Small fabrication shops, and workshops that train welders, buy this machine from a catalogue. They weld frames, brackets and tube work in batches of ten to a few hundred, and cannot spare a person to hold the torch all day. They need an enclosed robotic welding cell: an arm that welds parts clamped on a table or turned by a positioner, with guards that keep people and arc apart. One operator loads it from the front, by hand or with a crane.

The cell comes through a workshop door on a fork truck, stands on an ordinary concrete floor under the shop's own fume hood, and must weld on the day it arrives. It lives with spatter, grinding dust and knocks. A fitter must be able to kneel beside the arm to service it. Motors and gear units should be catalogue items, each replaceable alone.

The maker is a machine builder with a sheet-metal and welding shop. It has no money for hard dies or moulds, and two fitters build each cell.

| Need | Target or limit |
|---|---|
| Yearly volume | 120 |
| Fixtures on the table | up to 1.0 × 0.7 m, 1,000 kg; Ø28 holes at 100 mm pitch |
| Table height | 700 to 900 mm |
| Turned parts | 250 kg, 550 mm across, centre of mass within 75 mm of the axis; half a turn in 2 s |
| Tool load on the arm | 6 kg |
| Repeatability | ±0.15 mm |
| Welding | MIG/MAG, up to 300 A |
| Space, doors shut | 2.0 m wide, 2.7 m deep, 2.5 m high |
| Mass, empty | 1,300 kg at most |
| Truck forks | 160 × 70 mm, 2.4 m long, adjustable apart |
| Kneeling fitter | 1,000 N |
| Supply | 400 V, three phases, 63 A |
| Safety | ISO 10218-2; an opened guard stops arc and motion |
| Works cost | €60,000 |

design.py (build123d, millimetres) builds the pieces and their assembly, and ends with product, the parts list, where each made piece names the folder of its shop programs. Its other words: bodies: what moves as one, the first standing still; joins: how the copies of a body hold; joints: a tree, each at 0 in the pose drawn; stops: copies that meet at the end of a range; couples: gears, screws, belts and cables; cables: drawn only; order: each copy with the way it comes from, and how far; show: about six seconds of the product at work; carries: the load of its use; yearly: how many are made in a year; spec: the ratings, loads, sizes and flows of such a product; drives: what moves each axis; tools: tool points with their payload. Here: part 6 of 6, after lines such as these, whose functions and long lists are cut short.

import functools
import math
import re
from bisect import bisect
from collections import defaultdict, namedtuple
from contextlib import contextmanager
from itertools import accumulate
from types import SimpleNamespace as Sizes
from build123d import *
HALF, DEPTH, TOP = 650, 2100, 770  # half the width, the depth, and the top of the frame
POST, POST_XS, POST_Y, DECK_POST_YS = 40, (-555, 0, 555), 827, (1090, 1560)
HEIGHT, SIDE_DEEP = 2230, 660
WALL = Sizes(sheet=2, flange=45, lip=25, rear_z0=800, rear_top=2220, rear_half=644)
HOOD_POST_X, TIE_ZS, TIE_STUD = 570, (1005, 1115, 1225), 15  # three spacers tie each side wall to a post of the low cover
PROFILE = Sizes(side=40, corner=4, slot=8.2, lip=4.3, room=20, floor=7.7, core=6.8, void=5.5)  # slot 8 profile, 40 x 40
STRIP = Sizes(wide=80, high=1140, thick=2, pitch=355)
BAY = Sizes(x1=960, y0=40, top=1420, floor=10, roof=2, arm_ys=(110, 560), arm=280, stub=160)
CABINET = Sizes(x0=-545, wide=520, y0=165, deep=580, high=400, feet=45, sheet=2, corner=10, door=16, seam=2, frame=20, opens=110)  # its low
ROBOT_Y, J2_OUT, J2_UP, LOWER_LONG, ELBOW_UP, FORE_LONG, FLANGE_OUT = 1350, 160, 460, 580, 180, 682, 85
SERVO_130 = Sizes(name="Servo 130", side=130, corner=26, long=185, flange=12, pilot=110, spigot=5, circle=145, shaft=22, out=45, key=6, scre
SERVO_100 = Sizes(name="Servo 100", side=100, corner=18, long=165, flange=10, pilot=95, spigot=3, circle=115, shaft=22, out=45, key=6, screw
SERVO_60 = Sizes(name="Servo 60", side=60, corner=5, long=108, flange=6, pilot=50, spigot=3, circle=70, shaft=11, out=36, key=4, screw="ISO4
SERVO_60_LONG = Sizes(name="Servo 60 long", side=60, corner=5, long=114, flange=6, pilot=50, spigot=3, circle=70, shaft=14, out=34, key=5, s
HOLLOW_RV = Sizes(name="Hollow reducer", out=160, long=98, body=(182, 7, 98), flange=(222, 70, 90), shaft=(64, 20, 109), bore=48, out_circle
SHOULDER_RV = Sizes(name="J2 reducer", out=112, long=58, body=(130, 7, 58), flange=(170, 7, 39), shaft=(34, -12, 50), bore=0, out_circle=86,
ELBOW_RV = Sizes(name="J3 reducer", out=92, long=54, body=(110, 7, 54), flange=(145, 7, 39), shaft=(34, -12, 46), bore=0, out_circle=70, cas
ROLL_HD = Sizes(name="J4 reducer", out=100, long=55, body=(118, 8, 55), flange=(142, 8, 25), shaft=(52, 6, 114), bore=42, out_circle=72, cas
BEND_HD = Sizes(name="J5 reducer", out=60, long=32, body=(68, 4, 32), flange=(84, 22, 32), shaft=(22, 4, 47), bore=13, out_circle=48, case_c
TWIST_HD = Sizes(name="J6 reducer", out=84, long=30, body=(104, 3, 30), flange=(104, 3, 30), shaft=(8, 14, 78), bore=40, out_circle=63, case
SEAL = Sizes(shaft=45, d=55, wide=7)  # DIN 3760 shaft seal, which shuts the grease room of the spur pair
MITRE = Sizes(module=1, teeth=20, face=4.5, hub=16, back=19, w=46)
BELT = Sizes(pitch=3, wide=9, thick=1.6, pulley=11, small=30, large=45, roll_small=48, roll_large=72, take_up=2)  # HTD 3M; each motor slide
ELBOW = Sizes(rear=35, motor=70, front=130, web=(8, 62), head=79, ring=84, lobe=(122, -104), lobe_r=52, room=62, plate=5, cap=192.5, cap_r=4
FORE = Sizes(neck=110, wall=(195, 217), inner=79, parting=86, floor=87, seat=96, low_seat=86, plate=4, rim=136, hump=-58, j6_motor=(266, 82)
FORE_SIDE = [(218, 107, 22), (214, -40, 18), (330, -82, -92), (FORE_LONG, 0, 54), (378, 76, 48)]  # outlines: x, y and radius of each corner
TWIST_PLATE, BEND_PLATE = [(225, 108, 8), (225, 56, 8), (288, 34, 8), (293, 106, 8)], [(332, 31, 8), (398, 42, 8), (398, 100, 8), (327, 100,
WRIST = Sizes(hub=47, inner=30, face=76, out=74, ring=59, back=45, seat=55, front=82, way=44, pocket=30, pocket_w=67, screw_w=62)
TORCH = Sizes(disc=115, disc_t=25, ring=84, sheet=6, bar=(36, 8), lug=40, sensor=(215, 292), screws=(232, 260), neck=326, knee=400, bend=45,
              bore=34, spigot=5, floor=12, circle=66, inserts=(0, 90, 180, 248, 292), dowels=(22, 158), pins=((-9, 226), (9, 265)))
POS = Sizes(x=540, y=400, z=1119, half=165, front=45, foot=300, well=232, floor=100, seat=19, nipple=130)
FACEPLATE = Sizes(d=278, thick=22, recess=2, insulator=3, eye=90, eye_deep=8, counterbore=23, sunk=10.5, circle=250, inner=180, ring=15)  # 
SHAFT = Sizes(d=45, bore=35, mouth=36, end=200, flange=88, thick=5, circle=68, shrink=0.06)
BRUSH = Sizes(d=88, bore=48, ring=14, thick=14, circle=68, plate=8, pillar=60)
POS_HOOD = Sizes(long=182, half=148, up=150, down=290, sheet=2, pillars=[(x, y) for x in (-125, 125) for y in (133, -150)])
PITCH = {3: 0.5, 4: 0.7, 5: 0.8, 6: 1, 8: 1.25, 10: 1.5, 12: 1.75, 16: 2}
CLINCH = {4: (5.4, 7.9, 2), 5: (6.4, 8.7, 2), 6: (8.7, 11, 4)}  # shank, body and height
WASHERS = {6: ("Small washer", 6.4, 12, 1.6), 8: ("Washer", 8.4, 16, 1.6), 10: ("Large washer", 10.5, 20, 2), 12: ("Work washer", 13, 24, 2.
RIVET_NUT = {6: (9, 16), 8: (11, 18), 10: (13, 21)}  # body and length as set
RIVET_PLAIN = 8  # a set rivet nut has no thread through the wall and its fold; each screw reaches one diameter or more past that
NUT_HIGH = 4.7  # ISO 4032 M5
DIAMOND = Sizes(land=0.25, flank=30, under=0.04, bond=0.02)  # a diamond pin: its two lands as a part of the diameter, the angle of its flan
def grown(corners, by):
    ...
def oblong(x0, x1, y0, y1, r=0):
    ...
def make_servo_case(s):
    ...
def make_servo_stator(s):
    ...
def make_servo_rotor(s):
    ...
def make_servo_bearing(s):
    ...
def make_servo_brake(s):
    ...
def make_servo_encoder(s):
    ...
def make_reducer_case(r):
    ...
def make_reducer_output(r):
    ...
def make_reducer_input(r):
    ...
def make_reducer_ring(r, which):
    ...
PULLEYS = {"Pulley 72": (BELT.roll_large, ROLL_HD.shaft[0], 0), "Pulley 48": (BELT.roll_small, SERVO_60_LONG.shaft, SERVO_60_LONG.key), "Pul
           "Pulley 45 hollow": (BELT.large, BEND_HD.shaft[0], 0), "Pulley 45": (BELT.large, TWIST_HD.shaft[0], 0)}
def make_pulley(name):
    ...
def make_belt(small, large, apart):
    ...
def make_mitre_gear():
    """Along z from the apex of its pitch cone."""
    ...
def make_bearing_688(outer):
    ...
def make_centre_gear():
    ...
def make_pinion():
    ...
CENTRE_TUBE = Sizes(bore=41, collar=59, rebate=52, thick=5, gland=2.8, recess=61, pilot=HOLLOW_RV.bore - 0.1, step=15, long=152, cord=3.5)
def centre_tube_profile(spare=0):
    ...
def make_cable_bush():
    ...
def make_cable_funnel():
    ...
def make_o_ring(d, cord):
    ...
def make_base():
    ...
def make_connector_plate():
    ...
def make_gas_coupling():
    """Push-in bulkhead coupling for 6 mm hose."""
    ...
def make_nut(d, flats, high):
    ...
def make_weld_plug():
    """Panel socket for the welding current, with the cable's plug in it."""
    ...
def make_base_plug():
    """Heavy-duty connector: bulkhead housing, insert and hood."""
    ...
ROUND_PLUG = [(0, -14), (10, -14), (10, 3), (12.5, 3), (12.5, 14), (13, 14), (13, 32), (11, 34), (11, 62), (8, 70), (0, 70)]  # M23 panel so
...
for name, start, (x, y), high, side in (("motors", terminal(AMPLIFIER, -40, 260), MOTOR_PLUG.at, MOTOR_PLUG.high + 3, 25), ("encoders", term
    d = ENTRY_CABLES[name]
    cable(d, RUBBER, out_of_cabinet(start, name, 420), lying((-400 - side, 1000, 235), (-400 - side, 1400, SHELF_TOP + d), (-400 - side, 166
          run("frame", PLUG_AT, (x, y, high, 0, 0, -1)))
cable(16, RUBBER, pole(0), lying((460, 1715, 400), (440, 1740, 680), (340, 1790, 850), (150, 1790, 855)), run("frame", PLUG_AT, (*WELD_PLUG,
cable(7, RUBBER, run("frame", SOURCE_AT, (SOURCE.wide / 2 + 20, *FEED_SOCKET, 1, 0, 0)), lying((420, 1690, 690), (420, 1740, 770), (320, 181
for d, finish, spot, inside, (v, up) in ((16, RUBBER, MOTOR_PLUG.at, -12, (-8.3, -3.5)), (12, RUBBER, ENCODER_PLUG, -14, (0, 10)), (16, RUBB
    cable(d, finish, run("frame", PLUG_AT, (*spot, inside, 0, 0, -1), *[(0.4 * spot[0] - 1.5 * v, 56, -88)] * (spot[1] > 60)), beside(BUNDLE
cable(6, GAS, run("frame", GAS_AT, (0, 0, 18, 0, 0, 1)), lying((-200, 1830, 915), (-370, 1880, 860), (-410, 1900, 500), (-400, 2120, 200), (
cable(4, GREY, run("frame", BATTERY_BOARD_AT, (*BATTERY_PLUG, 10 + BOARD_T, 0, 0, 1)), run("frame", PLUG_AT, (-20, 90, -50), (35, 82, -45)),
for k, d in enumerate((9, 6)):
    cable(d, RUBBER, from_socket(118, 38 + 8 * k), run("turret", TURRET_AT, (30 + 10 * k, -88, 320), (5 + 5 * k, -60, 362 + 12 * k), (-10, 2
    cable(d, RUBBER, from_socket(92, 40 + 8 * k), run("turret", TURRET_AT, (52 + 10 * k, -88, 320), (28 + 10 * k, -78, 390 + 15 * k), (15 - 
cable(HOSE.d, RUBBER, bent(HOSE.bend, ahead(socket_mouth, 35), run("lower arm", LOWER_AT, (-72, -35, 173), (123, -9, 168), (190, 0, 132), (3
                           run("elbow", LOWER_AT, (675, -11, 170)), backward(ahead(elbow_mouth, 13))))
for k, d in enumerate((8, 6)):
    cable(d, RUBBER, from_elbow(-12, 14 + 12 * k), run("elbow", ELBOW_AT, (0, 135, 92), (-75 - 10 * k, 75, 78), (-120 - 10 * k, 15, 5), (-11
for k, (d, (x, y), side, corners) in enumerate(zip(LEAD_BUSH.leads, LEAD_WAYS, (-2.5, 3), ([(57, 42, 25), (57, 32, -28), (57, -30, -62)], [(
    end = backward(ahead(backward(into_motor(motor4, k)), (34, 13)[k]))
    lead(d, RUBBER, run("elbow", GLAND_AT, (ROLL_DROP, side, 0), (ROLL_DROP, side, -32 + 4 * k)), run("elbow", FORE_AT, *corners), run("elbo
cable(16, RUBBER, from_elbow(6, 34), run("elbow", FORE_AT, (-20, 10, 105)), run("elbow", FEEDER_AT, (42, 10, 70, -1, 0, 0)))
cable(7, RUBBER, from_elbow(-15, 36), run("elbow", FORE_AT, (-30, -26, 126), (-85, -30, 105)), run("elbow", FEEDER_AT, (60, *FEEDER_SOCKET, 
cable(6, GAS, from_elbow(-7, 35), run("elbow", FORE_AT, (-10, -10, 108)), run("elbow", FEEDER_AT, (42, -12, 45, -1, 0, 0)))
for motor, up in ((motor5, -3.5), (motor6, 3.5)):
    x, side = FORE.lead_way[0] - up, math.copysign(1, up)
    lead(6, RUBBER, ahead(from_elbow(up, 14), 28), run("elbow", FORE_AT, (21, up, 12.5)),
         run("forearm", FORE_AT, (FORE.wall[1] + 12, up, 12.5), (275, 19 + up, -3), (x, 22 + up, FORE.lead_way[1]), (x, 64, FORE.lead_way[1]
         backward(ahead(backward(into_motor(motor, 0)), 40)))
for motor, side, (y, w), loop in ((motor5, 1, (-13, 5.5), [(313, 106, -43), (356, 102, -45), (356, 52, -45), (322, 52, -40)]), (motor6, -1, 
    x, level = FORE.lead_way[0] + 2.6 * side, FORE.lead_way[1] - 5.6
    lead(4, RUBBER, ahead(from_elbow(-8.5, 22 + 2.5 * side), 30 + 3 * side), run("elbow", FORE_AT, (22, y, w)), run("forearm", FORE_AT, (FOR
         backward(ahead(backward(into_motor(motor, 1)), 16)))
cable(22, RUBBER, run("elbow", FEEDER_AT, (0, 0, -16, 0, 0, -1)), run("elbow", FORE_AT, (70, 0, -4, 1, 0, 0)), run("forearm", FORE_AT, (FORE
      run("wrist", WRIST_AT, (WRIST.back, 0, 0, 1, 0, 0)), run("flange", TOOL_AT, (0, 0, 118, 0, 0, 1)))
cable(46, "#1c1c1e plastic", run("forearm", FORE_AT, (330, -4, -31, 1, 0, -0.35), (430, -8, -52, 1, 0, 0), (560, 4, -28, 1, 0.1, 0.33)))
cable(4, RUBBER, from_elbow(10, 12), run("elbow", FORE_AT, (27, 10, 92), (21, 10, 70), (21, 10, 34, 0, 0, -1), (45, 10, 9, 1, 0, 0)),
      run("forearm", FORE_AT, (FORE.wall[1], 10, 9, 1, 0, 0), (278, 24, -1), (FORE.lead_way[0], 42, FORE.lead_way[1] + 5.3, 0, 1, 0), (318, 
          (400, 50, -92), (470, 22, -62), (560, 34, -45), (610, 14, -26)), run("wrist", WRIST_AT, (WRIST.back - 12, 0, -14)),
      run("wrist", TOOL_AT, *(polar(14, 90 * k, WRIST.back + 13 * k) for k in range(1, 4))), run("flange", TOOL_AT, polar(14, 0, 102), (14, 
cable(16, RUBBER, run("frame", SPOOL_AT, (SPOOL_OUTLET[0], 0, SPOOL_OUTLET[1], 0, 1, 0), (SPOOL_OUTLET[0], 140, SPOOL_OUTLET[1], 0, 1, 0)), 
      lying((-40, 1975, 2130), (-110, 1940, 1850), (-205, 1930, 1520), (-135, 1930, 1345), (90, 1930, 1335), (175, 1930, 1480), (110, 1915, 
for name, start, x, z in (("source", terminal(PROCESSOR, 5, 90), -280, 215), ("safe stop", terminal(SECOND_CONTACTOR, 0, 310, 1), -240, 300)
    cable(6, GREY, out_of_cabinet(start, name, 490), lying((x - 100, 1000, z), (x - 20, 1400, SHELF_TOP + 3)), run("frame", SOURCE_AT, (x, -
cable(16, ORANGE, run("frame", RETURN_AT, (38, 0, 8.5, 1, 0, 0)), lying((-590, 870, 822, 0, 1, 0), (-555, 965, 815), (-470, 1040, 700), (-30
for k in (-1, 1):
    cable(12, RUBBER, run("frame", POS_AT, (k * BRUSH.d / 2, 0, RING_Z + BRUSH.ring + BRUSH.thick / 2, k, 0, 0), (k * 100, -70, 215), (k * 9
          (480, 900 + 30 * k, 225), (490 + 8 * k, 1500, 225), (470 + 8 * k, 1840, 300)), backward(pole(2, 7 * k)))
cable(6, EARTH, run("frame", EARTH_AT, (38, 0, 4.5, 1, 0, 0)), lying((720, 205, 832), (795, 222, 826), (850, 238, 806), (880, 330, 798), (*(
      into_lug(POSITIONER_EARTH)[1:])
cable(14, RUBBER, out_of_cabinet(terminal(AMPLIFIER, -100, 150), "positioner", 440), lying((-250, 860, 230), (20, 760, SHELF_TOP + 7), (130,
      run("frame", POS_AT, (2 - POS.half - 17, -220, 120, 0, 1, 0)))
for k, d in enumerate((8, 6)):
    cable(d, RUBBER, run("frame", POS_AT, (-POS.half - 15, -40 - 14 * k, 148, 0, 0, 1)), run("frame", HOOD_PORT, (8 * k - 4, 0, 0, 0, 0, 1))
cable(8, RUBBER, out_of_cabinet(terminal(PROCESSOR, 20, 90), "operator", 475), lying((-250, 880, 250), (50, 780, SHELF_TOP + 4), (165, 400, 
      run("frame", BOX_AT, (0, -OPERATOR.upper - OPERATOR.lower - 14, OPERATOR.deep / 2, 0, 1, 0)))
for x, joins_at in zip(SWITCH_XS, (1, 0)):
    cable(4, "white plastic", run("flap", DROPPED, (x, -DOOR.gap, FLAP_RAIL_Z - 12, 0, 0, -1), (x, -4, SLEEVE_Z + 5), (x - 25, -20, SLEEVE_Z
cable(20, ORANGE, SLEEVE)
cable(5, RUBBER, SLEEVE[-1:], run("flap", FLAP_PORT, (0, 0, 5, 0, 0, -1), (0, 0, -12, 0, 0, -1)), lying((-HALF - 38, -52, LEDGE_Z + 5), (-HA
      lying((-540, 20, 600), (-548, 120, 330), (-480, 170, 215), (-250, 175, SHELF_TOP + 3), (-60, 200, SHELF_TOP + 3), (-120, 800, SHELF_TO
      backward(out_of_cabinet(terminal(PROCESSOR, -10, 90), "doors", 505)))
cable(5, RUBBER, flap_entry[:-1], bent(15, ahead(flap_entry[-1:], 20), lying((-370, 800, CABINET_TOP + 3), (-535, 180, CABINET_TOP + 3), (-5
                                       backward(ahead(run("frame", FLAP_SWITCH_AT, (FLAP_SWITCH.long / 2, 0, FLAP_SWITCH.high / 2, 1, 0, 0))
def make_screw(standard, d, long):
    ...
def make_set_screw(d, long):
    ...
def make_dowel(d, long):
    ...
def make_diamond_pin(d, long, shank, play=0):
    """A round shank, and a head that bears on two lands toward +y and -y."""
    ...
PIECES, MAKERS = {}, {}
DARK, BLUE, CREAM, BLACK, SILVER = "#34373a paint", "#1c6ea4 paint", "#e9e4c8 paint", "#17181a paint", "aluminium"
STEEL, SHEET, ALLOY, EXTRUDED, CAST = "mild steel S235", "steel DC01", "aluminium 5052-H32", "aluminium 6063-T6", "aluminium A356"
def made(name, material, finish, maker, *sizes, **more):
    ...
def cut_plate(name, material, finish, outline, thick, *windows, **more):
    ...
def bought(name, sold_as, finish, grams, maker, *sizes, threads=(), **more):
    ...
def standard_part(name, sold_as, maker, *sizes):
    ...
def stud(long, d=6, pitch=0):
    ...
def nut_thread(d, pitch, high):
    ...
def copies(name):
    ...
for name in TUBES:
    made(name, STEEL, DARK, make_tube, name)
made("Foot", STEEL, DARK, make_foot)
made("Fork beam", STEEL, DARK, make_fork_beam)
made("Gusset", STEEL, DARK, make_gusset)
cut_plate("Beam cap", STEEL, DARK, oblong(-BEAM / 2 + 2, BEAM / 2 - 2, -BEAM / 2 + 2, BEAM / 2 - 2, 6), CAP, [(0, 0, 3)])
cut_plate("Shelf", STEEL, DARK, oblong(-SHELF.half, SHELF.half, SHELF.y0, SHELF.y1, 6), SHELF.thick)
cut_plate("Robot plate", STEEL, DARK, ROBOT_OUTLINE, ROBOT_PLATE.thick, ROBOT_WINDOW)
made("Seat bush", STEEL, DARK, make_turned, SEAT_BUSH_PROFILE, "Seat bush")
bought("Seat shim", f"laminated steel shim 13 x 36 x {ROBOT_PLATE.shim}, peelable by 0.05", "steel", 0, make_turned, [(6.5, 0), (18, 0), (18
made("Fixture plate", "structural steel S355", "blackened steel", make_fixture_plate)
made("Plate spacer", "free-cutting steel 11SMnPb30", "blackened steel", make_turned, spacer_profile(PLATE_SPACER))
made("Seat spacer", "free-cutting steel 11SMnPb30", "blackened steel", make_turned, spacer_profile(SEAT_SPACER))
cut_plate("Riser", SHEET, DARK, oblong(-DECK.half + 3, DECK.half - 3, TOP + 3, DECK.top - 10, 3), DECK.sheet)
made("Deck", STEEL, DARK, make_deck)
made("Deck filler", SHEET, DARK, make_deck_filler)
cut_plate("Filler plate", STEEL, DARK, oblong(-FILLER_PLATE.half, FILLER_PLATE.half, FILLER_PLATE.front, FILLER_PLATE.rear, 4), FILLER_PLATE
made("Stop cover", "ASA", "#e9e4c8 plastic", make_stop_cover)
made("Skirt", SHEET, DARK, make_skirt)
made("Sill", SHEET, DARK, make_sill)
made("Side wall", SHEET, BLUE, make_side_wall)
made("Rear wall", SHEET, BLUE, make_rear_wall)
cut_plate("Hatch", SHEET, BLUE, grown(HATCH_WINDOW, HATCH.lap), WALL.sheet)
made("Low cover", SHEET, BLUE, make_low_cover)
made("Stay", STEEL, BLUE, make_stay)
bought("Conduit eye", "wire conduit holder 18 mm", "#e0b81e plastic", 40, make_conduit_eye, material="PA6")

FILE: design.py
SPOOL_UNIT = "insulating wire spool case with braked hub and 15 kg spool of 1.0 mm wire"
bought("Spool holder", SPOOL_UNIT, "black plastic", 1450, make_spool_holder)
bought("Wire spool", SPOOL_UNIT, "copper", 15700, make_wire_spool)
bought("Spool lid", "lid for the wire spool case, with conduit outlet", "grey plastic", 650, make_spool_lid)
bought("Wall spacer", f"hexagon spacer M6 x {HALF - WALL.sheet - HOOD_POST_X - POST // 2}", "zinc steel", 35, make_pillar, "Wall spacer", HALF - WALL.sheet - HOOD_POST_X - POST / 2, TIE_STUD, threads=stud(TIE_STUD))
bought("Cable clip", "cable clamp block 16 mm, M8", "black plastic", 15, make_cable_clip)

# guard
for name in PROFILES:
    made(name, EXTRUDED, SILVER, make_profile, name)
for name in PANELS:
    made(name + " panel", ALLOY, "#26282c paint", make_panel, name)
    bought(name + " gasket", f"panel gasket for slot 8, {round(2 * sum(PANELS[name]))} mm", "black rubber", round(0.06 * sum(PANELS[name])), make_gasket, name, material="rubber EPDM")
for name in LEAVES:
    made(name, EXTRUDED, SILVER, make_leaf, name)
made("Hinge pin", "stainless steel 304", "stainless steel", make_hinge_pin)
made("Header bracket", STEEL, "zinc steel", make_header_bracket)
made("Flap", SHEET, DARK, make_flap)
made("Flap end", SHEET, DARK, make_flap_end)
cut_plate("Overlap strip", SHEET, DARK, oblong(MID - 4 - STRIP.wide, MID - 4, 0, STRIP.high, 3), STRIP.thick)
cut_plate("Bay floor", STEEL, DARK, [(HALF - SIDE - 4, 0, 0), (HALF, 0, 0), (HALF, BAY.y0, 0), (BAY.x1, BAY.y0, 0), (BAY.x1, SIDE_DEEP, 0), (HALF - SIDE - 4, SIDE_DEEP, 0)], BAY.floor, BAY_WINDOW)
bought("Edging", "edge protector for 10 mm plate", "black rubber", 25, make_edging, material="rubber EPDM")
cut_plate("Bay roof", SHEET, DARK, oblong(HALF + 2, BAY.x1, BAY.y0, SIDE_DEEP, 4), BAY.roof)
bought("Slot nut", "T-slot nut M6 for slot 8", "zinc steel", 9, make_slot_nut, material="steel", threads=[{"male": False, "d": 6, "pitch": 1, "from": [0, 0, -1.3], "to": [0, 0, -PROFILE.lip - 5]}])
bought("Star knob", "star knob 42 mm with stud M6x15", "grey plastic", 25, make_knob, threads=stud(15))
bought("Ball catch", "ball catch with strike for slot 8, 30 N", "dark grey plastic", 25, make_ball_catch)
bought("Door strike", "ball catch with strike for slot 8, 30 N", "zinc steel", 30, make_strike)
bought("Pot magnet", "pot magnet 22 x 6 with stud M4, 58 N", "black plastic", 13, make_turned, [(0, -5), (2, -5), (2, 0), (11, 0), (11, 6), (0, 6)], threads=stud(5, 4))
bought("Magnet strike", "steel disc 27 x 4 for pot magnets, countersunk", "zinc steel", 0, make_turned, [(0, 0), (13.5, 0), (13.5, 4), (0, 4)], "Magnet strike", material="steel")
bought("Tube plug", "ribbed plug for tube 50 x 40 x 3", "black plastic", 8, make_tube_plug, material="HDPE")
bought("Door magnet", "coded magnet for safety switch", "grey plastic", 12, make_door_magnet)
bought("Door switch", "coded magnetic safety switch 24 V, two channels, on within 8 mm", "white plastic", 45, make_door_switch)
bought("Flap switch", "coded magnetic safety switch 24 V, two channels, on within 8 mm, sensing at its end", "black plastic", 45, make_flap_switch)
bought("Door handle", "bow handle, 120 mm between its M6 screws", "black plastic", 45, make_door_handle, material="PA6-GF30")
for name, moving in (("Ledge leaf", False), ("Flap leaf", True)):
    bought(name, "one-way torque hinge 8 Nm, 90 mm", DARK, 100, make_flap_hinge, moving, material="steel")

# controller, power source and operator box
CABINET_GREY = "#c9ccbd paint"
made("Cabinet body", SHEET, CABINET_GREY, make_cabinet_body)
made("Cabinet hood", SHEET, CABINET_GREY, make_cabinet_hood)
cut_plate("Cabinet frame", SHEET, CABINET_GREY, [*door_outline(CABINET.sheet)[:2], *door_outline(CABINET.sheet, CABINET.sheet)[2:]], CABINET.sheet, door_outline(CABINET.sheet + CABINET.frame, 4))
made("Cabinet door", SHEET, CABINET_GREY, make_cabinet_door)

bought("Door seal", "self-adhesive EPDM profile 12 x 18, stiff hollow foot and 6 mm sponge crown, 1.9 m", "black rubber", 110, make_door_seal, material="rubber EPDM")
cut_plate("Mounting plate", "galvanised steel DX51D", "zinc steel", door_outline(MOUNTING.inset, 4), MOUNTING.thick)
made("Brake board", "FR4", "green", make_board, BRAKE_BOARD)
for name, moving in (("Cabinet hinge", False), ("Cabinet door leaf", True)):
    bought(name, f"butt hinge {CABINET_HINGE.high} mm", "dark grey paint", 20, make_butt_hinge, moving)
LATCH_UNIT = "quarter-turn latch M22 with slot, detent and cranked tongue"
bought("Latch housing", LATCH_UNIT, "chrome", 30, make_turned, LATCH_PROFILE, threads=[{"male": True, "d": LATCH.d, "pitch": 1.5, "from": [0, 0, 1], "to": [0, 0, LATCH.body]}])
bought("Latch spindle", LATCH_UNIT, "chrome", 12, make_latch_spindle)
bought("Latch cam", LATCH_UNIT, "zinc steel", 12, make_latch_cam)
bought("Latch nut", "lock nut M22x1.5", "zinc steel", 0, make_nut, LATCH.d, 27, 4, material="steel", threads=nut_thread(LATCH.d, 1.5, 4))
bought("Cabinet foot", "machine foot 40 x 45, M8 both ends", "black plastic", 90, make_mount)
bought("Cable entry", "split cable entry frame, size 24 B, IP54, with eleven strain-relief inserts", "black plastic", 110, make_cable_entry)
bought("Fan filter", "filter for a 120 mm fan, with G3 mat", "black plastic", 45, make_fan_filter)
bought("Earth bar", f"earth bar, {EARTH_BAR.ways} ways of 16 mm2", "brass", 0, make_earth_bar, material="brass")
bought("Small grommet", "grommet for a 30 mm hole", "black rubber", 5, make_grommet, 30, material="rubber EPDM")
bought("Lead grommet", "grommet for a 16 mm hole", "black rubber", 2, make_grommet, 16, material="rubber EPDM")
bought("Main switch", "enclosed main switch 400 V 63 A, three poles, lockable, with a 32 A and a 16 A breaker and three glands", "grey plastic", 1900, make_main_switch)
bought("Pendant holder", "holder for the teach pendant", "black plastic", 350, make_pendant_holder)
bought("Cable hook", "wall hook with round saddle for a coiled cable", "black plastic", 90, make_cable_hook)
for name, finish, grams, maker in (("Pendant", "dark grey plastic", 950, make_pendant), ("Pendant stop", "#d8232a plastic", 30, make_mushroom)):
    bought(name, "teach pendant 24 V with two-channel three-position enabling switch, emergency stop and 6 m lead", finish, grams, maker)
bought("Earth lug", "ring lug 6 mm2, M5", "brass", 2, make_earth_lug, material="copper")
bought("Fan", "fan 120 mm 24 V 6 W", "black plastic", 300, make_fan)
for name, sold_as, finish, grams in (("Servo amplifier", "seven-axis servo amplifier 200 V 4 kVA, 30 A peak on the main axes", SILVER, 11000), ("Processor unit", "robot processor and safety unit 24 V 40 W", "zinc steel", 3000),
                                     ("Power supply", "power supply 400 V to 24 V 10 A", SILVER, 1100), ("Contactor", "contactor 400 V 25 A, four poles, coil 24 V, with auxiliary and mirror contacts", "grey plastic", 550), ("Breaker", "main breaker 400 V 16 A, three poles", "white plastic", 700),
                                     ("Transformer", "autotransformer 400 V to 200 V, three phases, 4 kVA, loss 90 W, with thermal cut-out", "dark grey paint", 15000)):
    bought(name, sold_as, finish, grams, make_module, name)
bought("Power source", "MIG/MAG power source 400 A, 400 V 18 kVA, with wire feed drive 24 V 5 A, gas valve output and two-channel safe stop input", "#1f5f8f paint", 62000, make_power_source)
for name, finish, grams, maker in (("Operator box", CREAM, 700, make_operator_box), ("Start box", BLACK, 300, make_start_box), ("Stop collar", "#e0b81e plastic", 20, make_stop_collar), ("Stop mushroom", "#d8232a plastic", 30, make_mushroom),
                                   ("Servo button", "#18a85a plastic", 15, make_button), ("Key switch", "chrome", 40, make_key_switch), ("Start button", "white plastic", 15, make_button), ("Hold button", "#d84a6a plastic", 15, make_button)):
    bought(name, "operator box 24 V with two-channel emergency stop, mode key and start box", finish, grams, maker)

# drives
for s in (SERVO_130, SERVO_100, SERVO_60_LONG, SERVO_60):
    for part, finish, share, maker in (("case", BLACK, 0.25, make_servo_case), ("stator", "copper", 0.38, make_servo_stator), ("rotor", "steel", 0.2, make_servo_rotor),
                                       ("brake", "blackened steel", 0.12, make_servo_brake), ("encoder", "green plastic", 0.02, make_servo_encoder)):
        bought(f"{s.name} {part}", s.rating, finish, round(share * s.grams), maker, s)
    bought(f"{s.name} bearing", s.rating, "steel", 0, make_servo_bearing, s, material="steel")
for r in (HOLLOW_RV, SHOULDER_RV, ELBOW_RV, ROLL_HD, BEND_HD, TWIST_HD):
    bought(f"{r.name} case", r.rating, CREAM, round(0.42 * r.grams), make_reducer_case, r)
    bought(f"{r.name} output", r.rating, "steel", round(0.48 * r.grams), make_reducer_output, r)
    bought(f"{r.name} input", r.rating, "blackened steel", 0, make_reducer_input, r, material="steel")
    bought(f"{r.name} bearing", r.rating, "chrome", 0, make_reducer_ring, r, 0, material="steel")
    bought(f"{r.name} seal", r.rating, "black rubber", 0, make_reducer_ring, r, 1, material="rubber NBR")
for name, (teeth, shaft, _) in PULLEYS.items():
    bought(name, f"timing pulley HTD 3M, {teeth} teeth, bore {shaft}", SILVER, 0, make_pulley, name, material="aluminium")
for name, (small, large, apart) in BELTS.items():
    bought(name, f"timing belt HTD {3 * round((2 * apart + (small + large) * BELT.pitch / 2) / 3)}-3M-9", "black rubber", round(apart / 20), make_belt, small, large, apart, material="rubber CR")
bought("Mitre gear", "hardened mitre gear, module 1, 20 teeth, bore 8", "blackened steel", 18, make_mitre_gear, material="steel")
standard_part("Bearing 688 outer", "BEARING 688", make_bearing_688, True)
standard_part("Bearing 688 inner", "BEARING 688", make_bearing_688, False)
for name, long in (("Spacer ring", WRIST.out - 5 - MITRE.w - MITRE.back), ("Spacer sleeve", BEND_HD.shaft[2] - 5), ("Shim ring", 1)):
    bought(name, f"spacer ring 8 x 10.4 x {long}", "steel", 0, make_turned, [(4.05, 0), (5.2, 0), (5.2, long), (4.05, long)], material="steel")
bought("Shaft seal", "radial shaft seal DIN 3760 45 x 55 x 7", "black rubber", 0, make_turned, [(SEAL.shaft / 2 - 0.7, 0), (SEAL.d / 2, 0), (SEAL.d / 2, SEAL.wide), (SEAL.shaft / 2 - 0.7, SEAL.wide)], material="rubber NBR")
standard_part("O-ring", f"ORING {CENTRE_TUBE.rebate}x{CENTRE_TUBE.cord}", make_o_ring, CENTRE_TUBE.rebate, CENTRE_TUBE.cord)
made("Centre tube", STEEL, "steel", make_turned, centre_tube_profile())
bought("Cable bush", f"nylon cable bush with rounded lips, for a {CENTRE_TUBE.bore} mm bore", "black plastic", 0, make_cable_bush, material="PA6")
made("Cable funnel", "PA12", "black plastic", make_cable_funnel)
made("Centre gear", "alloy steel 42CrMo4", "steel", make_centre_gear)
made("Pinion", "alloy steel 42CrMo4", "steel", make_pinion)
made("Twist shaft", "steel C45", "steel", make_twist_shaft)

# arm
made("Base", "cast iron", CREAM, make_base)
made("Turret", CAST, CREAM, make_turret)
made("Lower arm", CAST, CREAM, make_lower_arm)
made("Elbow housing", CAST, CREAM, make_elbow)
made("Forearm", CAST, CREAM, make_forearm)
made("Wrist", CAST, CREAM, make_wrist)
made("Connector plate", SHEET, CREAM, make_connector_plate)
made("Battery board", "FR4", "green", make_board, BATTERY_BOARD, [(CELL_HOLDER + x, 0) for x in (10.425, 27.375)])  # with holes for the pegs of the cell's holder
cut_plate("Lower arm cover", ALLOY, CREAM, LOWER_COVER, 3)
cut_plate("Side cover", ALLOY, CREAM, grown(FORE_SIDE, -0.5), FORE.sheet, grown(GUARD_OUTLINE, -16))
cut_plate("Wrist cover", ALLOY, CREAM, [(0, 0, WRIST.back - 4)], 3)
for name, outline, spot in (("Bend motor plate", BEND_PLATE, FORE.j5_motor), ("Twist motor plate", TWIST_PLATE, FORE.j6_motor)):
    cut_plate(name, STEEL, "zinc steel", outline, FORE.plate, [(*spot, SERVO_60.pilot / 2 + 0.15)], *slots(corner[:2] for corner in outline[:3]))
cut_plate("Roll motor plate", STEEL, CREAM, [(0, 0, ELBOW.cap_r)], ELBOW.plate, [(0, 0, SERVO_60.pilot / 2 + 0.15)], LEAD_SLOT, *slots(ROLL_SCREWS, toward((0, 0), (ELBOW.lobe[1], ELBOW_UP - ELBOW.lobe[0]))))
cut_plate("Elbow cover", STEEL, CREAM, [(w, y - ELBOW_UP, r - 1) for y, w, r in ELBOW_BLOCK[::-1]], ELBOW.cover, [(0, 0, 23)])
cut_plate("Feeder insulator", "acetal (POM)", "black plastic", oblong(-66, 42, -48, 46, 8), FEEDER_PAD, [(0, 0, 23), (60, 0, 8)])
bought("Feeder bush", "glass-epoxy insulating bush with collar, for M5", "#b9c29a plastic", 1, make_turned, [(FEEDER_BUSH.bore / 2, -FEEDER_BUSH.long), (FEEDER_BUSH.d / 2, -FEEDER_BUSH.long), (FEEDER_BUSH.d / 2, 0),
                                                                                                       (FEEDER_BUSH.collar / 2, 0), (FEEDER_BUSH.collar / 2, FEEDER_BUSH.thick), (FEEDER_BUSH.bore / 2, FEEDER_BUSH.thick)])
made("Motor cap", "PA12", CREAM, make_motor_cap)
made("Pulley cover", "PA12", CREAM, make_pulley_guard)
made("Guide tube", "acetal (POM)", "white plastic", make_turned, GUIDE_PROFILE)
made("Torch insulator", "phenolic laminate", "black plastic", make_turned, INSULATOR_PROFILE, "Torch insulator")
bought("Thread insert", "threaded steel insert M8 outside, M5 inside, 10 long", "zinc steel", 0, make_turned, [(0, -10), (4, -10), (4, 0), (0, 0)], "Thread insert", material="steel", threads=stud(10, 8))
cut_plate("Torch ring", "stainless steel 304", "stainless steel", TORCH_RING, TORCH.sheet, [(0, 0, TWIST_HD.bore / 2 + 1)])
cut_plate("Torch bar", "stainless steel 304", "stainless steel", TORCH_BAR, TORCH.bar[1])
bought("Gas coupling", "push-in bulkhead coupling for 6 mm hose, M10x1", "nickel", 15, make_gas_coupling, threads=[{"male": True, "d": 10, "pitch": 1, "from": [0, 0, 2], "to": [0, 0, -12]}])
bought("Coupling nut", "bulkhead nut M10x1", "nickel", 0, make_nut, 10, 13, 3, material="brass", threads=nut_thread(10, 1, 3))
bought("Base plug", "heavy-duty connector, size 16 B, 40 poles and earth, 500 V 16 A, keyed", "grey paint", 520, make_base_plug)
for name, poles in (("Encoder plug", "19 poles 8 A"), ("Feeder plug", "9 poles 8 A")):
    bought(name, f"round connector M23, {poles}, keyed", "nickel", 130, make_turned, ROUND_PLUG, threads=[{"male": True, "d": 20, "pitch": 1.5, "from": [0, 0, 2], "to": [0, 0, -14]}])
bought("Plug nut", "lock nut M20x1.5", "nickel", 0, make_nut, 20, 24, 3, material="brass", threads=nut_thread(20, 1.5, 3))
bought("Grease nipple", "grease nipple DIN 71412 A M8x1", "zinc steel", 0, make_grease_nipple, material="steel", threads=stud(4.5, 8, 1))
bought("Grease plug", "taper plug DIN 906 M12x1.5", "zinc steel", 0, make_set_screw, 12, 8, material="steel", threads=stud(8, 12, 1.5))
bought("Weld plug", "welding current socket and plug, 70 mm2, 400 A", "black plastic", 180, make_weld_plug)
bought("Harness elbow", "right-angle harness fitting for 36 mm hose, with a ball joint that swivels 20 degrees", "black plastic", 110, make_hose_fitting, "Harness elbow")
bought("Harness socket", "harness fitting for 36 mm hose, with a ball joint that swivels 20 degrees", "black plastic", 120, make_hose_fitting, "Harness socket")
bought("Lead bush", "split cable bush with two ways, for a 10 x 19 slot", "black plastic", 0, make_lead_bush, material="PA6")
bought("Wire feeder", "four-roll wire feeder 24 V 80 W with tachometer and gas valve", BLACK, 4000, make_feeder)
for name, finish, grams, maker, *sizes in (("Cable coupling", "black plastic", 200, make_cable_coupling), ("Torch body", SILVER, 350, make_torch_body), ("Shock sensor", BLACK, 650, make_shock_sensor), ("Torch neck", "chrome", 380, make_torch_neck),
                                           ("Nozzle insulator", "white plastic", 5, make_nose_part, NOZZLE_INSULATOR), ("Tip holder", "brass", 45, make_nose_part, TIP_HOLDER),
                                           ("Contact tip", "copper", 10, make_nose_part, CONTACT_TIP), ("Gas nozzle", "nickel", 50, make_nose_part, GAS_NOZZLE)):
    bought(name, "robot MIG torch 350 A, 45 degree neck, with shock sensor", finish, grams, maker, *sizes)

# positioner
made("Positioner head", "cast iron", CREAM, make_positioner_head)
made("Faceplate", "structural steel S355", "steel", make_faceplate)
made("Insulating cup", "phenolic laminate", "#6b4226 plastic", make_turned, CUP_PROFILE, "Insulating cup")
bought("Ceramic dowel", f"zirconia dowel pin {CUP.dowel} m6 x {CUP.dowel_long}", "white plastic", 16, make_dowel, CUP.dowel, CUP.dowel_long, material="ceramic")
bought("Ceramic diamond pin", f"zirconia diamond locating pin {CUP.dowel} m6 x {CUP.dowel_long}", "white plastic", 14, make_diamond_pin, CUP.dowel, CUP.dowel_long, CUP.dowel_long / 2, material="ceramic")
bought("Screw cap", f"silicone blanking cap for a {FACEPLATE.counterbore} mm counterbore, 250 C", "black rubber", 0, make_turned, SCREW_CAP_PROFILE, material="silicone")
bought("Insulating bush", "glass-epoxy insulating bush with collar, for M10", "#b9c29a plastic", 2, make_turned, BUSH_PROFILE)
cut_plate("Spatter ring", STEEL, "#b9a75a paint", [(0, 0, FACEPLATE.d / 2)], FACEPLATE.ring, [(0, 0, FACEPLATE.d / 2 - FACEPLATE.ring)])
made("Hollow shaft", STEEL, "steel", make_turned, shaft_profile(), "Hollow shaft")
made("Centre cap", "aluminium 6061-T6", SILVER, make_turned, CENTRE_CAP_PROFILE)
made("Collector ring", "copper", "copper", make_turned, COLLECTOR_PROFILE)
made("Brush spring", "stainless steel 304", "stainless steel", make_brush_spring)
made("Positioner hood", SHEET, CREAM, make_positioner_hood)
cut_plate("Front shield", SHEET, "#55534a paint", oblong(-145, 145, -152, 148, 6), 3, [(0, 0, HOLLOW_RV.body[0] / 2 + 2)])
cut_plate("Brush plate", "acetal (POM)", "white plastic", BRUSH_PLATE, BRUSH.plate, [(0, 0, SHAFT.bore / 2)])
cut_plate("Positioner seat", STEEL, DARK, SEAT_OUTLINE, POS.seat)
bought("Workpiece", "customer's workpiece, square tube on flat bar", "steel", 0, make_workpiece, material="steel", prop=True)
bought("Brush half", "copper-graphite brush segment 250 A with 35 mm2 pigtail", "#4a3a34 paint", 130, make_brush_half, material="graphite")
bought("Brush pillar", f"hexagon spacer M6 x {BRUSH.pillar}", "zinc steel", 35, make_pillar, "Brush pillar", BRUSH.pillar, threads=stud(10))
bought("Hood pillar", f"hexagon spacer M6 x {POS_HOOD.long - POS_HOOD.sheet}", "zinc steel", 120, make_pillar, "Hood pillar", POS_HOOD.long - POS_HOOD.sheet, threads=stud(10))
bought("Terminal box", "terminal box with round motor and encoder plug and encoder cell", CREAM, 350, make_terminal_box)
bought("Round plug", "terminal box with round motor and encoder plug and encoder cell", "black plastic", 120, make_round_plug)
bought("Cable lug", "cable lug 16 mm2, M8", "brass", 12, make_lug, "Cable lug", 20, 9, material="copper")
bought("Return lug", "cable lug 70 mm2, M10", "brass", 40, make_lug, "Return lug", 24, 17, material="copper")

# standard parts
for size, sizes in SCREWS.items():
    standard_part(size, size, make_screw, *sizes)
standard_part("Set screw M4x5", "ISO4026 M4x5", make_set_screw, 4, 5)
standard_part("Cable gland", "GLAND M12", make_gland)
for d, (name, inner, outer, thick) in WASHERS.items():
    standard_part(name, f"ISO7089 M{d}", make_turned, [(inner / 2, 0), (outer / 2, 0), (outer / 2, thick), (inner / 2, thick)])
for d, long in sorted(DOWELS):
    standard_part(f"Dowel {d}x{long}", f"ISO2338 {d}x{long}", make_dowel, d, long)
for (d, long), shank in DIAMOND_PINS.items():
    bought(f"Diamond pin {d}x{long}", f"hardened diamond locating pin {d} f7 x {long}, shank {shank:g} long", "steel", 0, make_diamond_pin, d, long, shank, DIAMOND.bond, material="steel")
standard_part("Brush screw", "ISO4017 M5x35", make_screw, "ISO4017", 5, 35)
standard_part("Nut", "ISO4032 M5", make_nut, 5, 8, NUT_HIGH)
standard_part("Earth stud", "STUD M5x12", make_turned, [(0, 0), (2.5, 0), (2.5, 11.4), (1.9, 12), (0, 12)])
standard_part("Buffer", "FOOT 16x10", make_turned, [(0, -10), (6.7, -10), (8, 0), (0, 0)])
for d, (across_body, long) in RIVET_NUT.items():
    bought(f"Rivet nut M{d}", f"blind rivet nut M{d}, flush head", "zinc steel", 0, make_turned,
           [(d / 2, -long), (across_body / 2, -long), (across_body / 2, 0), (d / 2 + 0.3, 0), (d / 2 + 0.3, -RIVET_PLAIN), (d / 2, -RIVET_PLAIN)], material="steel",
           threads=[{"male": False, "d": d, "pitch": PITCH[d], "from": [0, 0, -RIVET_PLAIN], "to": [0, 0, -long]}])
for d, (shank, across_body, high) in CLINCH.items():
    standard_part(f"Clinch nut M{d}", f"CLINCH M{d}", make_turned, [(d / 2, -0.9), (shank / 2, -0.9), (shank / 2, 0), (across_body / 2, 0), (across_body / 2, high), (d / 2, high)])
standard_part("Standoff", "STANDOFF M3x10", make_standoff, 3, 10)

standard_part("Plate standoff", f"STANDOFF M6x{MOUNTING.standoff}", make_standoff, 6, MOUNTING.standoff)

if __name__ == "__main__":
    assembly = Compound(children=[
        *copies("Side rail"),  # Side rail
        *copies("Leg"),  # Leg
        *copies("Foot"),  # Foot
        *copies("Left beam"),  # Left beam
        *copies("Beam cap"),  # Beam cap
        *copies("Shelf rail"),  # Shelf rail
        *copies("Fork beam"),  # Fork beam
        *copies("Right beam"),  # Right beam
        *copies("Gusset"),  # Gusset
        *copies("Shelf"),  # Shelf
        *copies("Plate beam"),  # Plate beam
        *copies("Cross beam"),  # Cross beam
        *copies("Bay arm"),  # Bay arm
        *copies("Ledge"),  # Ledge
        *copies("Seat bush"),  # Seat bush
        *copies("Riser post"),  # Riser post
        *copies("Deck post"),  # Deck post
        *copies("Deck bearer"),  # Deck bearer
        *copies("Bearer post"),  # Bearer post
        *copies("Long bearer"),  # Long bearer
        *copies("Wing bearer"),  # Wing bearer
        *copies("Hood post"),  # Hood post
        *copies("Power source"),  # Power source
        *copies("ISO4762 M8x16"),  # ISO4762 M8x16
        *copies("Earth stud"),  # Earth stud
        *copies("Earth lug"),  # Earth lug
        *copies("Nut"),  # Nut
        *copies("Cable clip"),  # Cable clip
        *copies("ISO4017 M8x16"),  # ISO4017 M8x16
        *copies("Cabinet body"),  # Cabinet body
        *copies("Cabinet hood"),  # Cabinet hood
        *copies("Cabinet frame"),  # Cabinet frame
        *copies("Cabinet foot"),  # Cabinet foot
        *copies("Plate standoff"),  # Plate standoff
        *copies("Mounting plate"),  # Mounting plate
        *copies("Standoff"),  # Standoff
        *copies("Brake board"),  # Brake board
        *copies("Servo amplifier"),  # Servo amplifier
        *copies("Clinch nut M5"),  # Clinch nut M5
        *copies("ISO7380 M5x10"),  # ISO7380 M5x10
        *copies("Processor unit"),  # Processor unit
        *copies("Clinch nut M4"),  # Clinch nut M4
        *copies("ISO7380 M4x10"),  # ISO7380 M4x10
        *copies("Power supply"),  # Power supply
        *copies("Contactor"),  # Contactor
        *copies("Breaker"),  # Breaker
        *copies("ISO7380 M6x12"),  # ISO7380 M6x12
        *copies("Transformer"),  # Transformer
        *copies("Fan"),  # Fan
        *copies("Fan filter"),  # Fan filter
        *copies("ISO7380 M4x12"),  # ISO7380 M4x12
        *copies("Cable entry"),  # Cable entry
        *copies("ISO4762 M5x25"),  # ISO4762 M5x25
        *copies("Earth bar"),  # Earth bar
        *copies("ISO4762 M4x20"),  # ISO4762 M4x20
        *copies("Cabinet door"),  # Cabinet door
        *copies("Door seal"),  # Door seal
        *copies("Latch housing"),  # Latch housing
        *copies("Latch spindle"),  # Latch spindle
        *copies("Latch nut"),  # Latch nut
        *copies("Latch cam"),  # Latch cam
        *copies("ISO7380 M6x10"),  # ISO7380 M6x10
        *copies("Cabinet hinge"),  # Cabinet hinge
        *copies("Cabinet door leaf"),  # Cabinet door leaf
        *copies("ISO7380 M4x8"),  # ISO7380 M4x8
        *copies("Seat shim"),  # Seat shim
        *copies("Robot plate"),  # Robot plate
        *copies("Work washer"),  # Work washer
        *copies("ISO4762 M12x45"),  # ISO4762 M12x45
        *copies("Dowel 12x32"),  # Dowel 12x32
        *copies("Diamond pin 12x32"),  # Diamond pin 12x32
        *copies("Turret"),  # Turret
        *copies("Shaft seal"),  # Shaft seal
        *copies("Hollow reducer case"),  # Hollow reducer case
        *copies("Hollow reducer output"),  # Hollow reducer output
        *copies("Hollow reducer bearing"),  # Hollow reducer bearing
        *copies("Hollow reducer seal"),  # Hollow reducer seal
        *copies("Hollow reducer input"),  # Hollow reducer input
        *copies("Centre gear"),  # Centre gear
        *copies("ISO10642 M5x25"),  # ISO10642 M5x25
        *copies("ISO4762 M8x35"),  # ISO4762 M8x35
        *copies("Servo 130 case"),  # Servo 130 case
        *copies("Servo 130 stator"),  # Servo 130 stator
        *copies("Servo 130 brake"),  # Servo 130 brake
        *copies("Servo 130 encoder"),  # Servo 130 encoder
        *copies("Servo 130 bearing"),  # Servo 130 bearing
        *copies("Servo 130 rotor"),  # Servo 130 rotor
        *copies("Pinion"),  # Pinion
        *copies("Set screw M4x5"),  # Set screw M4x5
        *copies("ISO4762 M8x25"),  # ISO4762 M8x25
        *copies("ISO4762 M12x20"),  # ISO4762 M12x20
        *copies("Grease nipple"),  # Grease nipple
        *copies("Grease plug"),  # Grease plug
        *copies("Centre tube"),  # Centre tube
        *copies("Cable bush"),  # Cable bush
        *copies("O-ring"),  # O-ring
        *copies("Base"),  # Base
        *copies("ISO4762 M10x30"),  # ISO4762 M10x30
        *copies("Connector plate"),  # Connector plate
        *copies("Battery board"),  # Battery board
        *copies("Base plug"),  # Base plug
        *copies("ISO4762 M4x10"),  # ISO4762 M4x10
        *copies("Weld plug"),  # Weld plug
        *copies("Encoder plug"),  # Encoder plug
        *copies("Plug nut"),  # Plug nut
        *copies("Feeder plug"),  # Feeder plug
        *copies("Gas coupling"),  # Gas coupling
        *copies("Coupling nut"),  # Coupling nut
        *copies("ISO4762 M4x12"),  # ISO4762 M4x12
        *copies("Cable funnel"),  # Cable funnel
        *copies("Harness socket"),  # Harness socket
        *copies("Diamond pin 10x24"),  # Diamond pin 10x24
        *copies("J2 reducer case"),  # J2 reducer case
        *copies("J2 reducer output"),  # J2 reducer output
        *copies("J2 reducer bearing"),  # J2 reducer bearing
        *copies("J2 reducer seal"),  # J2 reducer seal
        *copies("J2 reducer input"),  # J2 reducer input
        *copies("Large washer"),  # Large washer
        *copies("Lower arm"),  # Lower arm
        *copies("Washer"),  # Washer
        *copies("ISO4762 M8x40"),  # ISO4762 M8x40
        *copies("Lower arm cover"),  # Lower arm cover
        *copies("ISO4762 M4x8"),  # ISO4762 M4x8
        *copies("Elbow housing"),  # Elbow housing
        *copies("Dowel 8x24"),  # Dowel 8x24
        *copies("Diamond pin 8x24"),  # Diamond pin 8x24
        *copies("J3 reducer case"),  # J3 reducer case
        *copies("J3 reducer output"),  # J3 reducer output
        *copies("J3 reducer bearing"),  # J3 reducer bearing
        *copies("J3 reducer seal"),  # J3 reducer seal
        *copies("J3 reducer input"),  # J3 reducer input
        *copies("ISO4762 M8x30"),  # ISO4762 M8x30
        *copies("Servo 100 case"),  # Servo 100 case
        *copies("Servo 100 stator"),  # Servo 100 stator
        *copies("Servo 100 brake"),  # Servo 100 brake
        *copies("Servo 100 encoder"),  # Servo 100 encoder
        *copies("Servo 100 bearing"),  # Servo 100 bearing
        *copies("Servo 100 rotor"),  # Servo 100 rotor
        *copies("ISO4762 M6x20"),  # ISO4762 M6x20
        *copies("J4 reducer case"),  # J4 reducer case
        *copies("J4 reducer output"),  # J4 reducer output
        *copies("J4 reducer bearing"),  # J4 reducer bearing
        *copies("J4 reducer seal"),  # J4 reducer seal
        *copies("J4 reducer input"),  # J4 reducer input
        *copies("ISO4762 M5x30"),  # ISO4762 M5x30
        *copies("Roll motor plate"),  # Roll motor plate
        *copies("Lead bush"),  # Lead bush
        *copies("Servo 60 long case"),  # Servo 60 long case
        *copies("Servo 60 long stator"),  # Servo 60 long stator
        *copies("Servo 60 long brake"),  # Servo 60 long brake
        *copies("Servo 60 long encoder"),  # Servo 60 long encoder
        *copies("Servo 60 long bearing"),  # Servo 60 long bearing
        *copies("Servo 60 long rotor"),  # Servo 60 long rotor
        *copies("Motor cap"),  # Motor cap
        *copies("Harness elbow"),  # Harness elbow
        *copies("Pulley 72"),  # Pulley 72
        *copies("Pulley 48"),  # Pulley 48
        *copies("Roll belt"),  # Roll belt
        *copies("Forearm"),  # Forearm
        *copies("Guide tube"),  # Guide tube
        *copies("ISO10642 M6x75"),  # ISO10642 M6x75
        *copies("Cable gland"),  # Cable gland
        *copies("Bend motor plate"),  # Bend motor plate
        *copies("Servo 60 case"),  # Servo 60 case
        *copies("Servo 60 stator"),  # Servo 60 stator
        *copies("Servo 60 brake"),  # Servo 60 brake
        *copies("Servo 60 encoder"),  # Servo 60 encoder
        *copies("Servo 60 bearing"),  # Servo 60 bearing
        *copies("Servo 60 rotor"),  # Servo 60 rotor
        *copies("Twist motor plate"),  # Twist motor plate
        *copies("J5 reducer case"),  # J5 reducer case
        *copies("J5 reducer output"),  # J5 reducer output
        *copies("J5 reducer bearing"),  # J5 reducer bearing
        *copies("J5 reducer seal"),  # J5 reducer seal
        *copies("J5 reducer input"),  # J5 reducer input
        *copies("ISO4762 M3x16"),  # ISO4762 M3x16
        *copies("Bearing 688 outer"),  # Bearing 688 outer
        *copies("Bearing 688 inner"),  # Bearing 688 inner
        *copies("Wrist"),  # Wrist
        *copies("Twist shaft"),  # Twist shaft
        *copies("Mitre gear"),  # Mitre gear
        *copies("Spacer ring"),  # Spacer ring
        *copies("Spacer sleeve"),  # Spacer sleeve
        *copies("Shim ring"),  # Shim ring
        *copies("J6 reducer case"),  # J6 reducer case
        *copies("J6 reducer output"),  # J6 reducer output
        *copies("J6 reducer bearing"),  # J6 reducer bearing
        *copies("J6 reducer seal"),  # J6 reducer seal
        *copies("J6 reducer input"),  # J6 reducer input
        *copies("ISO10642 M4x20"),  # ISO10642 M4x20
        *copies("Wrist cover"),  # Wrist cover
        *copies("ISO7380 M3x8"),  # ISO7380 M3x8
        *copies("Pulley 45 hollow"),  # Pulley 45 hollow
        *copies("Pulley 30"),  # Pulley 30
        *copies("Bend belt"),  # Bend belt
        *copies("Pulley 45"),  # Pulley 45
        *copies("Twist belt"),  # Twist belt
        *copies("Side cover"),  # Side cover
        *copies("ISO4762 M3x10"),  # ISO4762 M3x10
        *copies("Pulley cover"),  # Pulley cover
        *copies("ISO4762 M3x8"),  # ISO4762 M3x8
        *copies("Elbow cover"),  # Elbow cover
        *copies("Feeder insulator"),  # Feeder insulator
        *copies("Wire feeder"),  # Wire feeder
        *copies("Feeder bush"),  # Feeder bush
        *copies("ISO7380 M5x35"),  # ISO7380 M5x35
        *copies("ISO4762 M5x12"),  # ISO4762 M5x12
        *copies("Dowel 6x16"),  # Dowel 6x16
        *copies("Torch insulator"),  # Torch insulator
        *copies("Thread insert"),  # Thread insert
        *copies("Dowel 5x14"),  # Dowel 5x14
        *copies("Small washer"),  # Small washer
        *copies("ISO4762 M6x25"),  # ISO4762 M6x25
        *copies("Torch ring"),  # Torch ring
        *copies("Torch bar"),  # Torch bar
        *copies("Dowel 4x14"),  # Dowel 4x14
        *copies("ISO4762 M5x16"),  # ISO4762 M5x16
        *copies("Shock sensor"),  # Shock sensor
        *copies("Torch body"),  # Torch body
        *copies("Cable coupling"),  # Cable coupling
        *copies("Torch neck"),  # Torch neck
        *copies("Nozzle insulator"),  # Nozzle insulator
        *copies("Tip holder"),  # Tip holder
        *copies("Contact tip"),  # Contact tip
        *copies("Gas nozzle"),  # Gas nozzle
        *copies("ISO4762 M16x45"),  # ISO4762 M16x45
        *copies("Riser"),  # Riser
        *copies("Deck"),  # Deck
        *copies("Rivet nut M8"),  # Rivet nut M8
        *copies("ISO4017 M8x25"),  # ISO4017 M8x25
        *copies("Rivet nut M6"),  # Rivet nut M6
        *copies("ISO7380 M6x20"),  # ISO7380 M6x20
        *copies("Deck filler"),  # Deck filler
        *copies("Filler plate"),  # Filler plate
        *copies("Stop cover"),  # Stop cover
        *copies("Plate spacer"),  # Plate spacer
        *copies("Fixture plate"),  # Fixture plate
        *copies("Rivet nut M10"),  # Rivet nut M10
        *copies("ISO10642 M10x50"),  # ISO10642 M10x50
        *copies("Return lug"),  # Return lug
        *copies("ISO4017 M10x20"),  # ISO4017 M10x20
        *copies("Skirt"),  # Skirt
        *copies("ISO4762 M8x20"),  # ISO4762 M8x20
        *copies("Sill"),  # Sill
        *copies("Low cover"),  # Low cover
        *copies("ISO7380 M6x16"),  # ISO7380 M6x16
        *copies("Wall spacer"),  # Wall spacer
        *copies("Rear wall"),  # Rear wall
        *copies("Spool holder"),  # Spool holder
        *copies("Wire spool"),  # Wire spool
        *copies("ISO4017 M8x12"),  # ISO4017 M8x12
        *copies("Spool lid"),  # Spool lid
        *copies("Star knob"),  # Star knob
        *copies("ISO7380 M5x8"),  # ISO7380 M5x8
        *copies("Hatch"),  # Hatch
        *copies("Side wall"),  # Side wall
        *copies("Clinch nut M6"),  # Clinch nut M6
        *copies("Stay"),  # Stay
        *copies("ISO7380 M5x12"),  # ISO7380 M5x12
        *copies("Conduit eye"),  # Conduit eye
        *copies("Sill rail"),  # Sill rail
        *copies("Left side panel"),  # Left side panel
        *copies("Left side gasket"),  # Left side gasket
        *copies("Side frame rail"),  # Side frame rail
        *copies("Stile"),  # Stile
        *copies("ISO7380 M8x20"),  # ISO7380 M8x20
        *copies("ISO4762 M8x55"),  # ISO4762 M8x55
        *copies("Bay floor"),  # Bay floor
        *copies("Edging"),  # Edging
        *copies("Stub rail"),  # Stub rail
        *copies("Right side panel"),  # Right side panel
        *copies("Right side gasket"),  # Right side gasket
        *copies("Front post"),  # Front post
        *copies("Rear post"),  # Rear post
        *copies("ISO10642 M8x65"),  # ISO10642 M8x65
        *copies("Slot nut"),  # Slot nut
        *copies("ISO10642 M6x20"),  # ISO10642 M6x20
        *copies("Bay front panel"),  # Bay front panel
        *copies("Bay front gasket"),  # Bay front gasket
        *copies("Bay front rail"),  # Bay front rail
        *copies("Bay post"),  # Bay post
        *copies("ISO10642 M8x25"),  # ISO10642 M8x25
        *copies("Bay side panel"),  # Bay side panel
        *copies("Bay side gasket"),  # Bay side gasket
        *copies("Bay side rail"),  # Bay side rail
        *copies("Seat spacer"),  # Seat spacer
        *copies("Positioner head"),  # Positioner head
        *copies("Front shield"),  # Front shield
        *copies("Spatter ring"),  # Spatter ring
        *copies("Ceramic dowel"),  # Ceramic dowel
        *copies("Ceramic diamond pin"),  # Ceramic diamond pin
        *copies("Faceplate"),  # Faceplate
        *copies("Insulating cup"),  # Insulating cup
        *copies("Insulating bush"),  # Insulating bush
        *copies("ISO7380 M10x25"),  # ISO7380 M10x25
        *copies("Screw cap"),  # Screw cap
        *copies("Hollow shaft"),  # Hollow shaft

        *copies("ISO10642 M5x12"),  # ISO10642 M5x12
        *copies("Centre cap"),  # Centre cap
        *copies("Collector ring"),  # Collector ring
        *copies("Brush pillar"),  # Brush pillar
        *copies("Brush plate"),  # Brush plate
        *copies("Brush screw"),  # Brush screw
        *copies("Brush spring"),  # Brush spring
        *copies("Brush half"),  # Brush half
        *copies("Hood pillar"),  # Hood pillar
        *copies("Positioner hood"),  # Positioner hood
        *copies("Small grommet"),  # Small grommet
        *copies("Terminal box"),  # Terminal box
        *copies("Round plug"),  # Round plug
        *copies("ISO4762 M5x40"),  # ISO4762 M5x40
        *copies("Cable lug"),  # Cable lug
        *copies("Positioner seat"),  # Positioner seat
        *copies("ISO10642 M10x35"),  # ISO10642 M10x35
        *copies("Dowel 8x28"),  # Dowel 8x28
        *copies("Diamond pin 8x28"),  # Diamond pin 8x28
        *copies("ISO4017 M10x30"),  # ISO4017 M10x30
        *copies("ISO4762 M10x50"),  # ISO4762 M10x50
        *copies("Workpiece"),  # Workpiece
        *copies("ISO4762 M12x30"),  # ISO4762 M12x30
        *copies("Bay roof"),  # Bay roof
        *copies("ISO7380 M8x12"),  # ISO7380 M8x12
        *copies("Header bracket"),  # Header bracket
        *copies("ISO7380 M6x14"),  # ISO7380 M6x14
        *copies("Header"),  # Header
        *copies("Ball catch"),  # Ball catch
        *copies("End leaf"),  # End leaf
        *copies("ISO10642 M6x16"),  # ISO10642 M6x16
        *copies("Middle leaf"),  # Middle leaf
        *copies("Door panel"),  # Door panel
        *copies("Door gasket"),  # Door gasket
        *copies("Door rail"),  # Door rail
        *copies("Door leaf"),  # Door leaf
        *copies("Door strike"),  # Door strike
        *copies("Door magnet"),  # Door magnet
        *copies("Door handle"),  # Door handle
        *copies("Overlap strip"),  # Overlap strip
        *copies("Hinge pin"),  # Hinge pin
        *copies("Magnet strike"),  # Magnet strike
        *copies("ISO10642 M6x12"),  # ISO10642 M6x12
        *copies("Ledge leaf"),  # Ledge leaf
        *copies("Flap leaf"),  # Flap leaf
        *copies("Flap"),  # Flap
        *copies("Flap end"),  # Flap end
        *copies("Pot magnet"),  # Pot magnet
        *copies("Lead grommet"),  # Lead grommet
        *copies("Flap rail"),  # Flap rail
        *copies("Door switch"),  # Door switch
        *copies("Flap switch"),  # Flap switch
        *copies("ISO7380 M5x6"),  # ISO7380 M5x6
        *copies("Tube plug"),  # Tube plug
        *copies("Buffer"),  # Buffer
        *copies("Operator box"),  # Operator box
        *copies("Start box"),  # Start box
        *copies("Stop collar"),  # Stop collar
        *copies("Stop mushroom"),  # Stop mushroom
        *copies("Servo button"),  # Servo button
        *copies("Key switch"),  # Key switch
        *copies("Start button"),  # Start button
        *copies("Hold button"),  # Hold button
        *copies("Main switch"),  # Main switch
        *copies("Pendant holder"),  # Pendant holder
        *copies("Cable hook"),  # Cable hook
        *copies("Pendant"),  # Pendant
        *copies("Pendant stop"),  # Pendant stop
    ])


def arm_to(angles, seconds, steady=False, **more):
    return {"move": {**{f"J{k}": a for k, a in enumerate(angles, 1)}, **more}, "seconds": seconds, **({"steady": True} if steady else {})}


SHOW = [{"move": {"flap": 180}, "seconds": 0.6}, arm_to((14, -30, 34, 30, 4, 25), 0.5), arm_to((19.5, -42.1, 36.8, 30.2, 12.1, 27.5), 0.3), arm_to((23.3, -45.2, 35.1, 31, 18, 28.5), 0.2),
        arm_to((22.2, -50.3, 39.9, 31.4, 17.4, 28.3), 0.9, True), arm_to((14.4, -45, 44.2, 30.2, 5.4, 26), 0.3), arm_to((12, -44, 36, 32, 12, 28), 1.8, E1=180), arm_to((21.7, -46.2, 28.5, 32.9, 21.2, 30.2), 0.3),
        arm_to((25.6, -51, 28.3, 34.4, 26.7, 31.7), 0.2), arm_to((24.3, -55.9, 33.3, 34.5, 25.7, 31.6), 0.9, True), arm_to((16.3, -47.4, 34.7, 31.7, 14.3, 28.7), 0.3), arm_to((0, 0, 0, 0, 0, 0), 0.7)]

product = {
    "name": "Enclosed robotic welding cell",
    "yearly": 120,
    "pieces": PIECES,
    "bodies": {name: [copy for copy, on in BODY_OF.items() if on == name] for name in dict.fromkeys(BODY_OF.values())},
    "joins": JOINS,
    "joints": JOINTS,
    "stops": STOPS,
    "couples": COUPLES,
    "drives": DRIVES,
    "tools": [{"on": gear6.output, "at": listed(point(TOOL_AT, (0, 0, FLANGE_OUT))), "payload_kg": 6}],
    "cables": CABLES,
    "order": with_kits(ORDER),
    "carries": [{"on": [fixture], "newtons": 9810}, {"on": [faceplate], "newtons": 2450}, {"on": [deck], "newtons": 1000}],
    "show": SHOW,
    "spec": {"grams": 1100000, "volts": 400},  # the mass is an estimate from those of table, arm, positioner, power source and guard
}
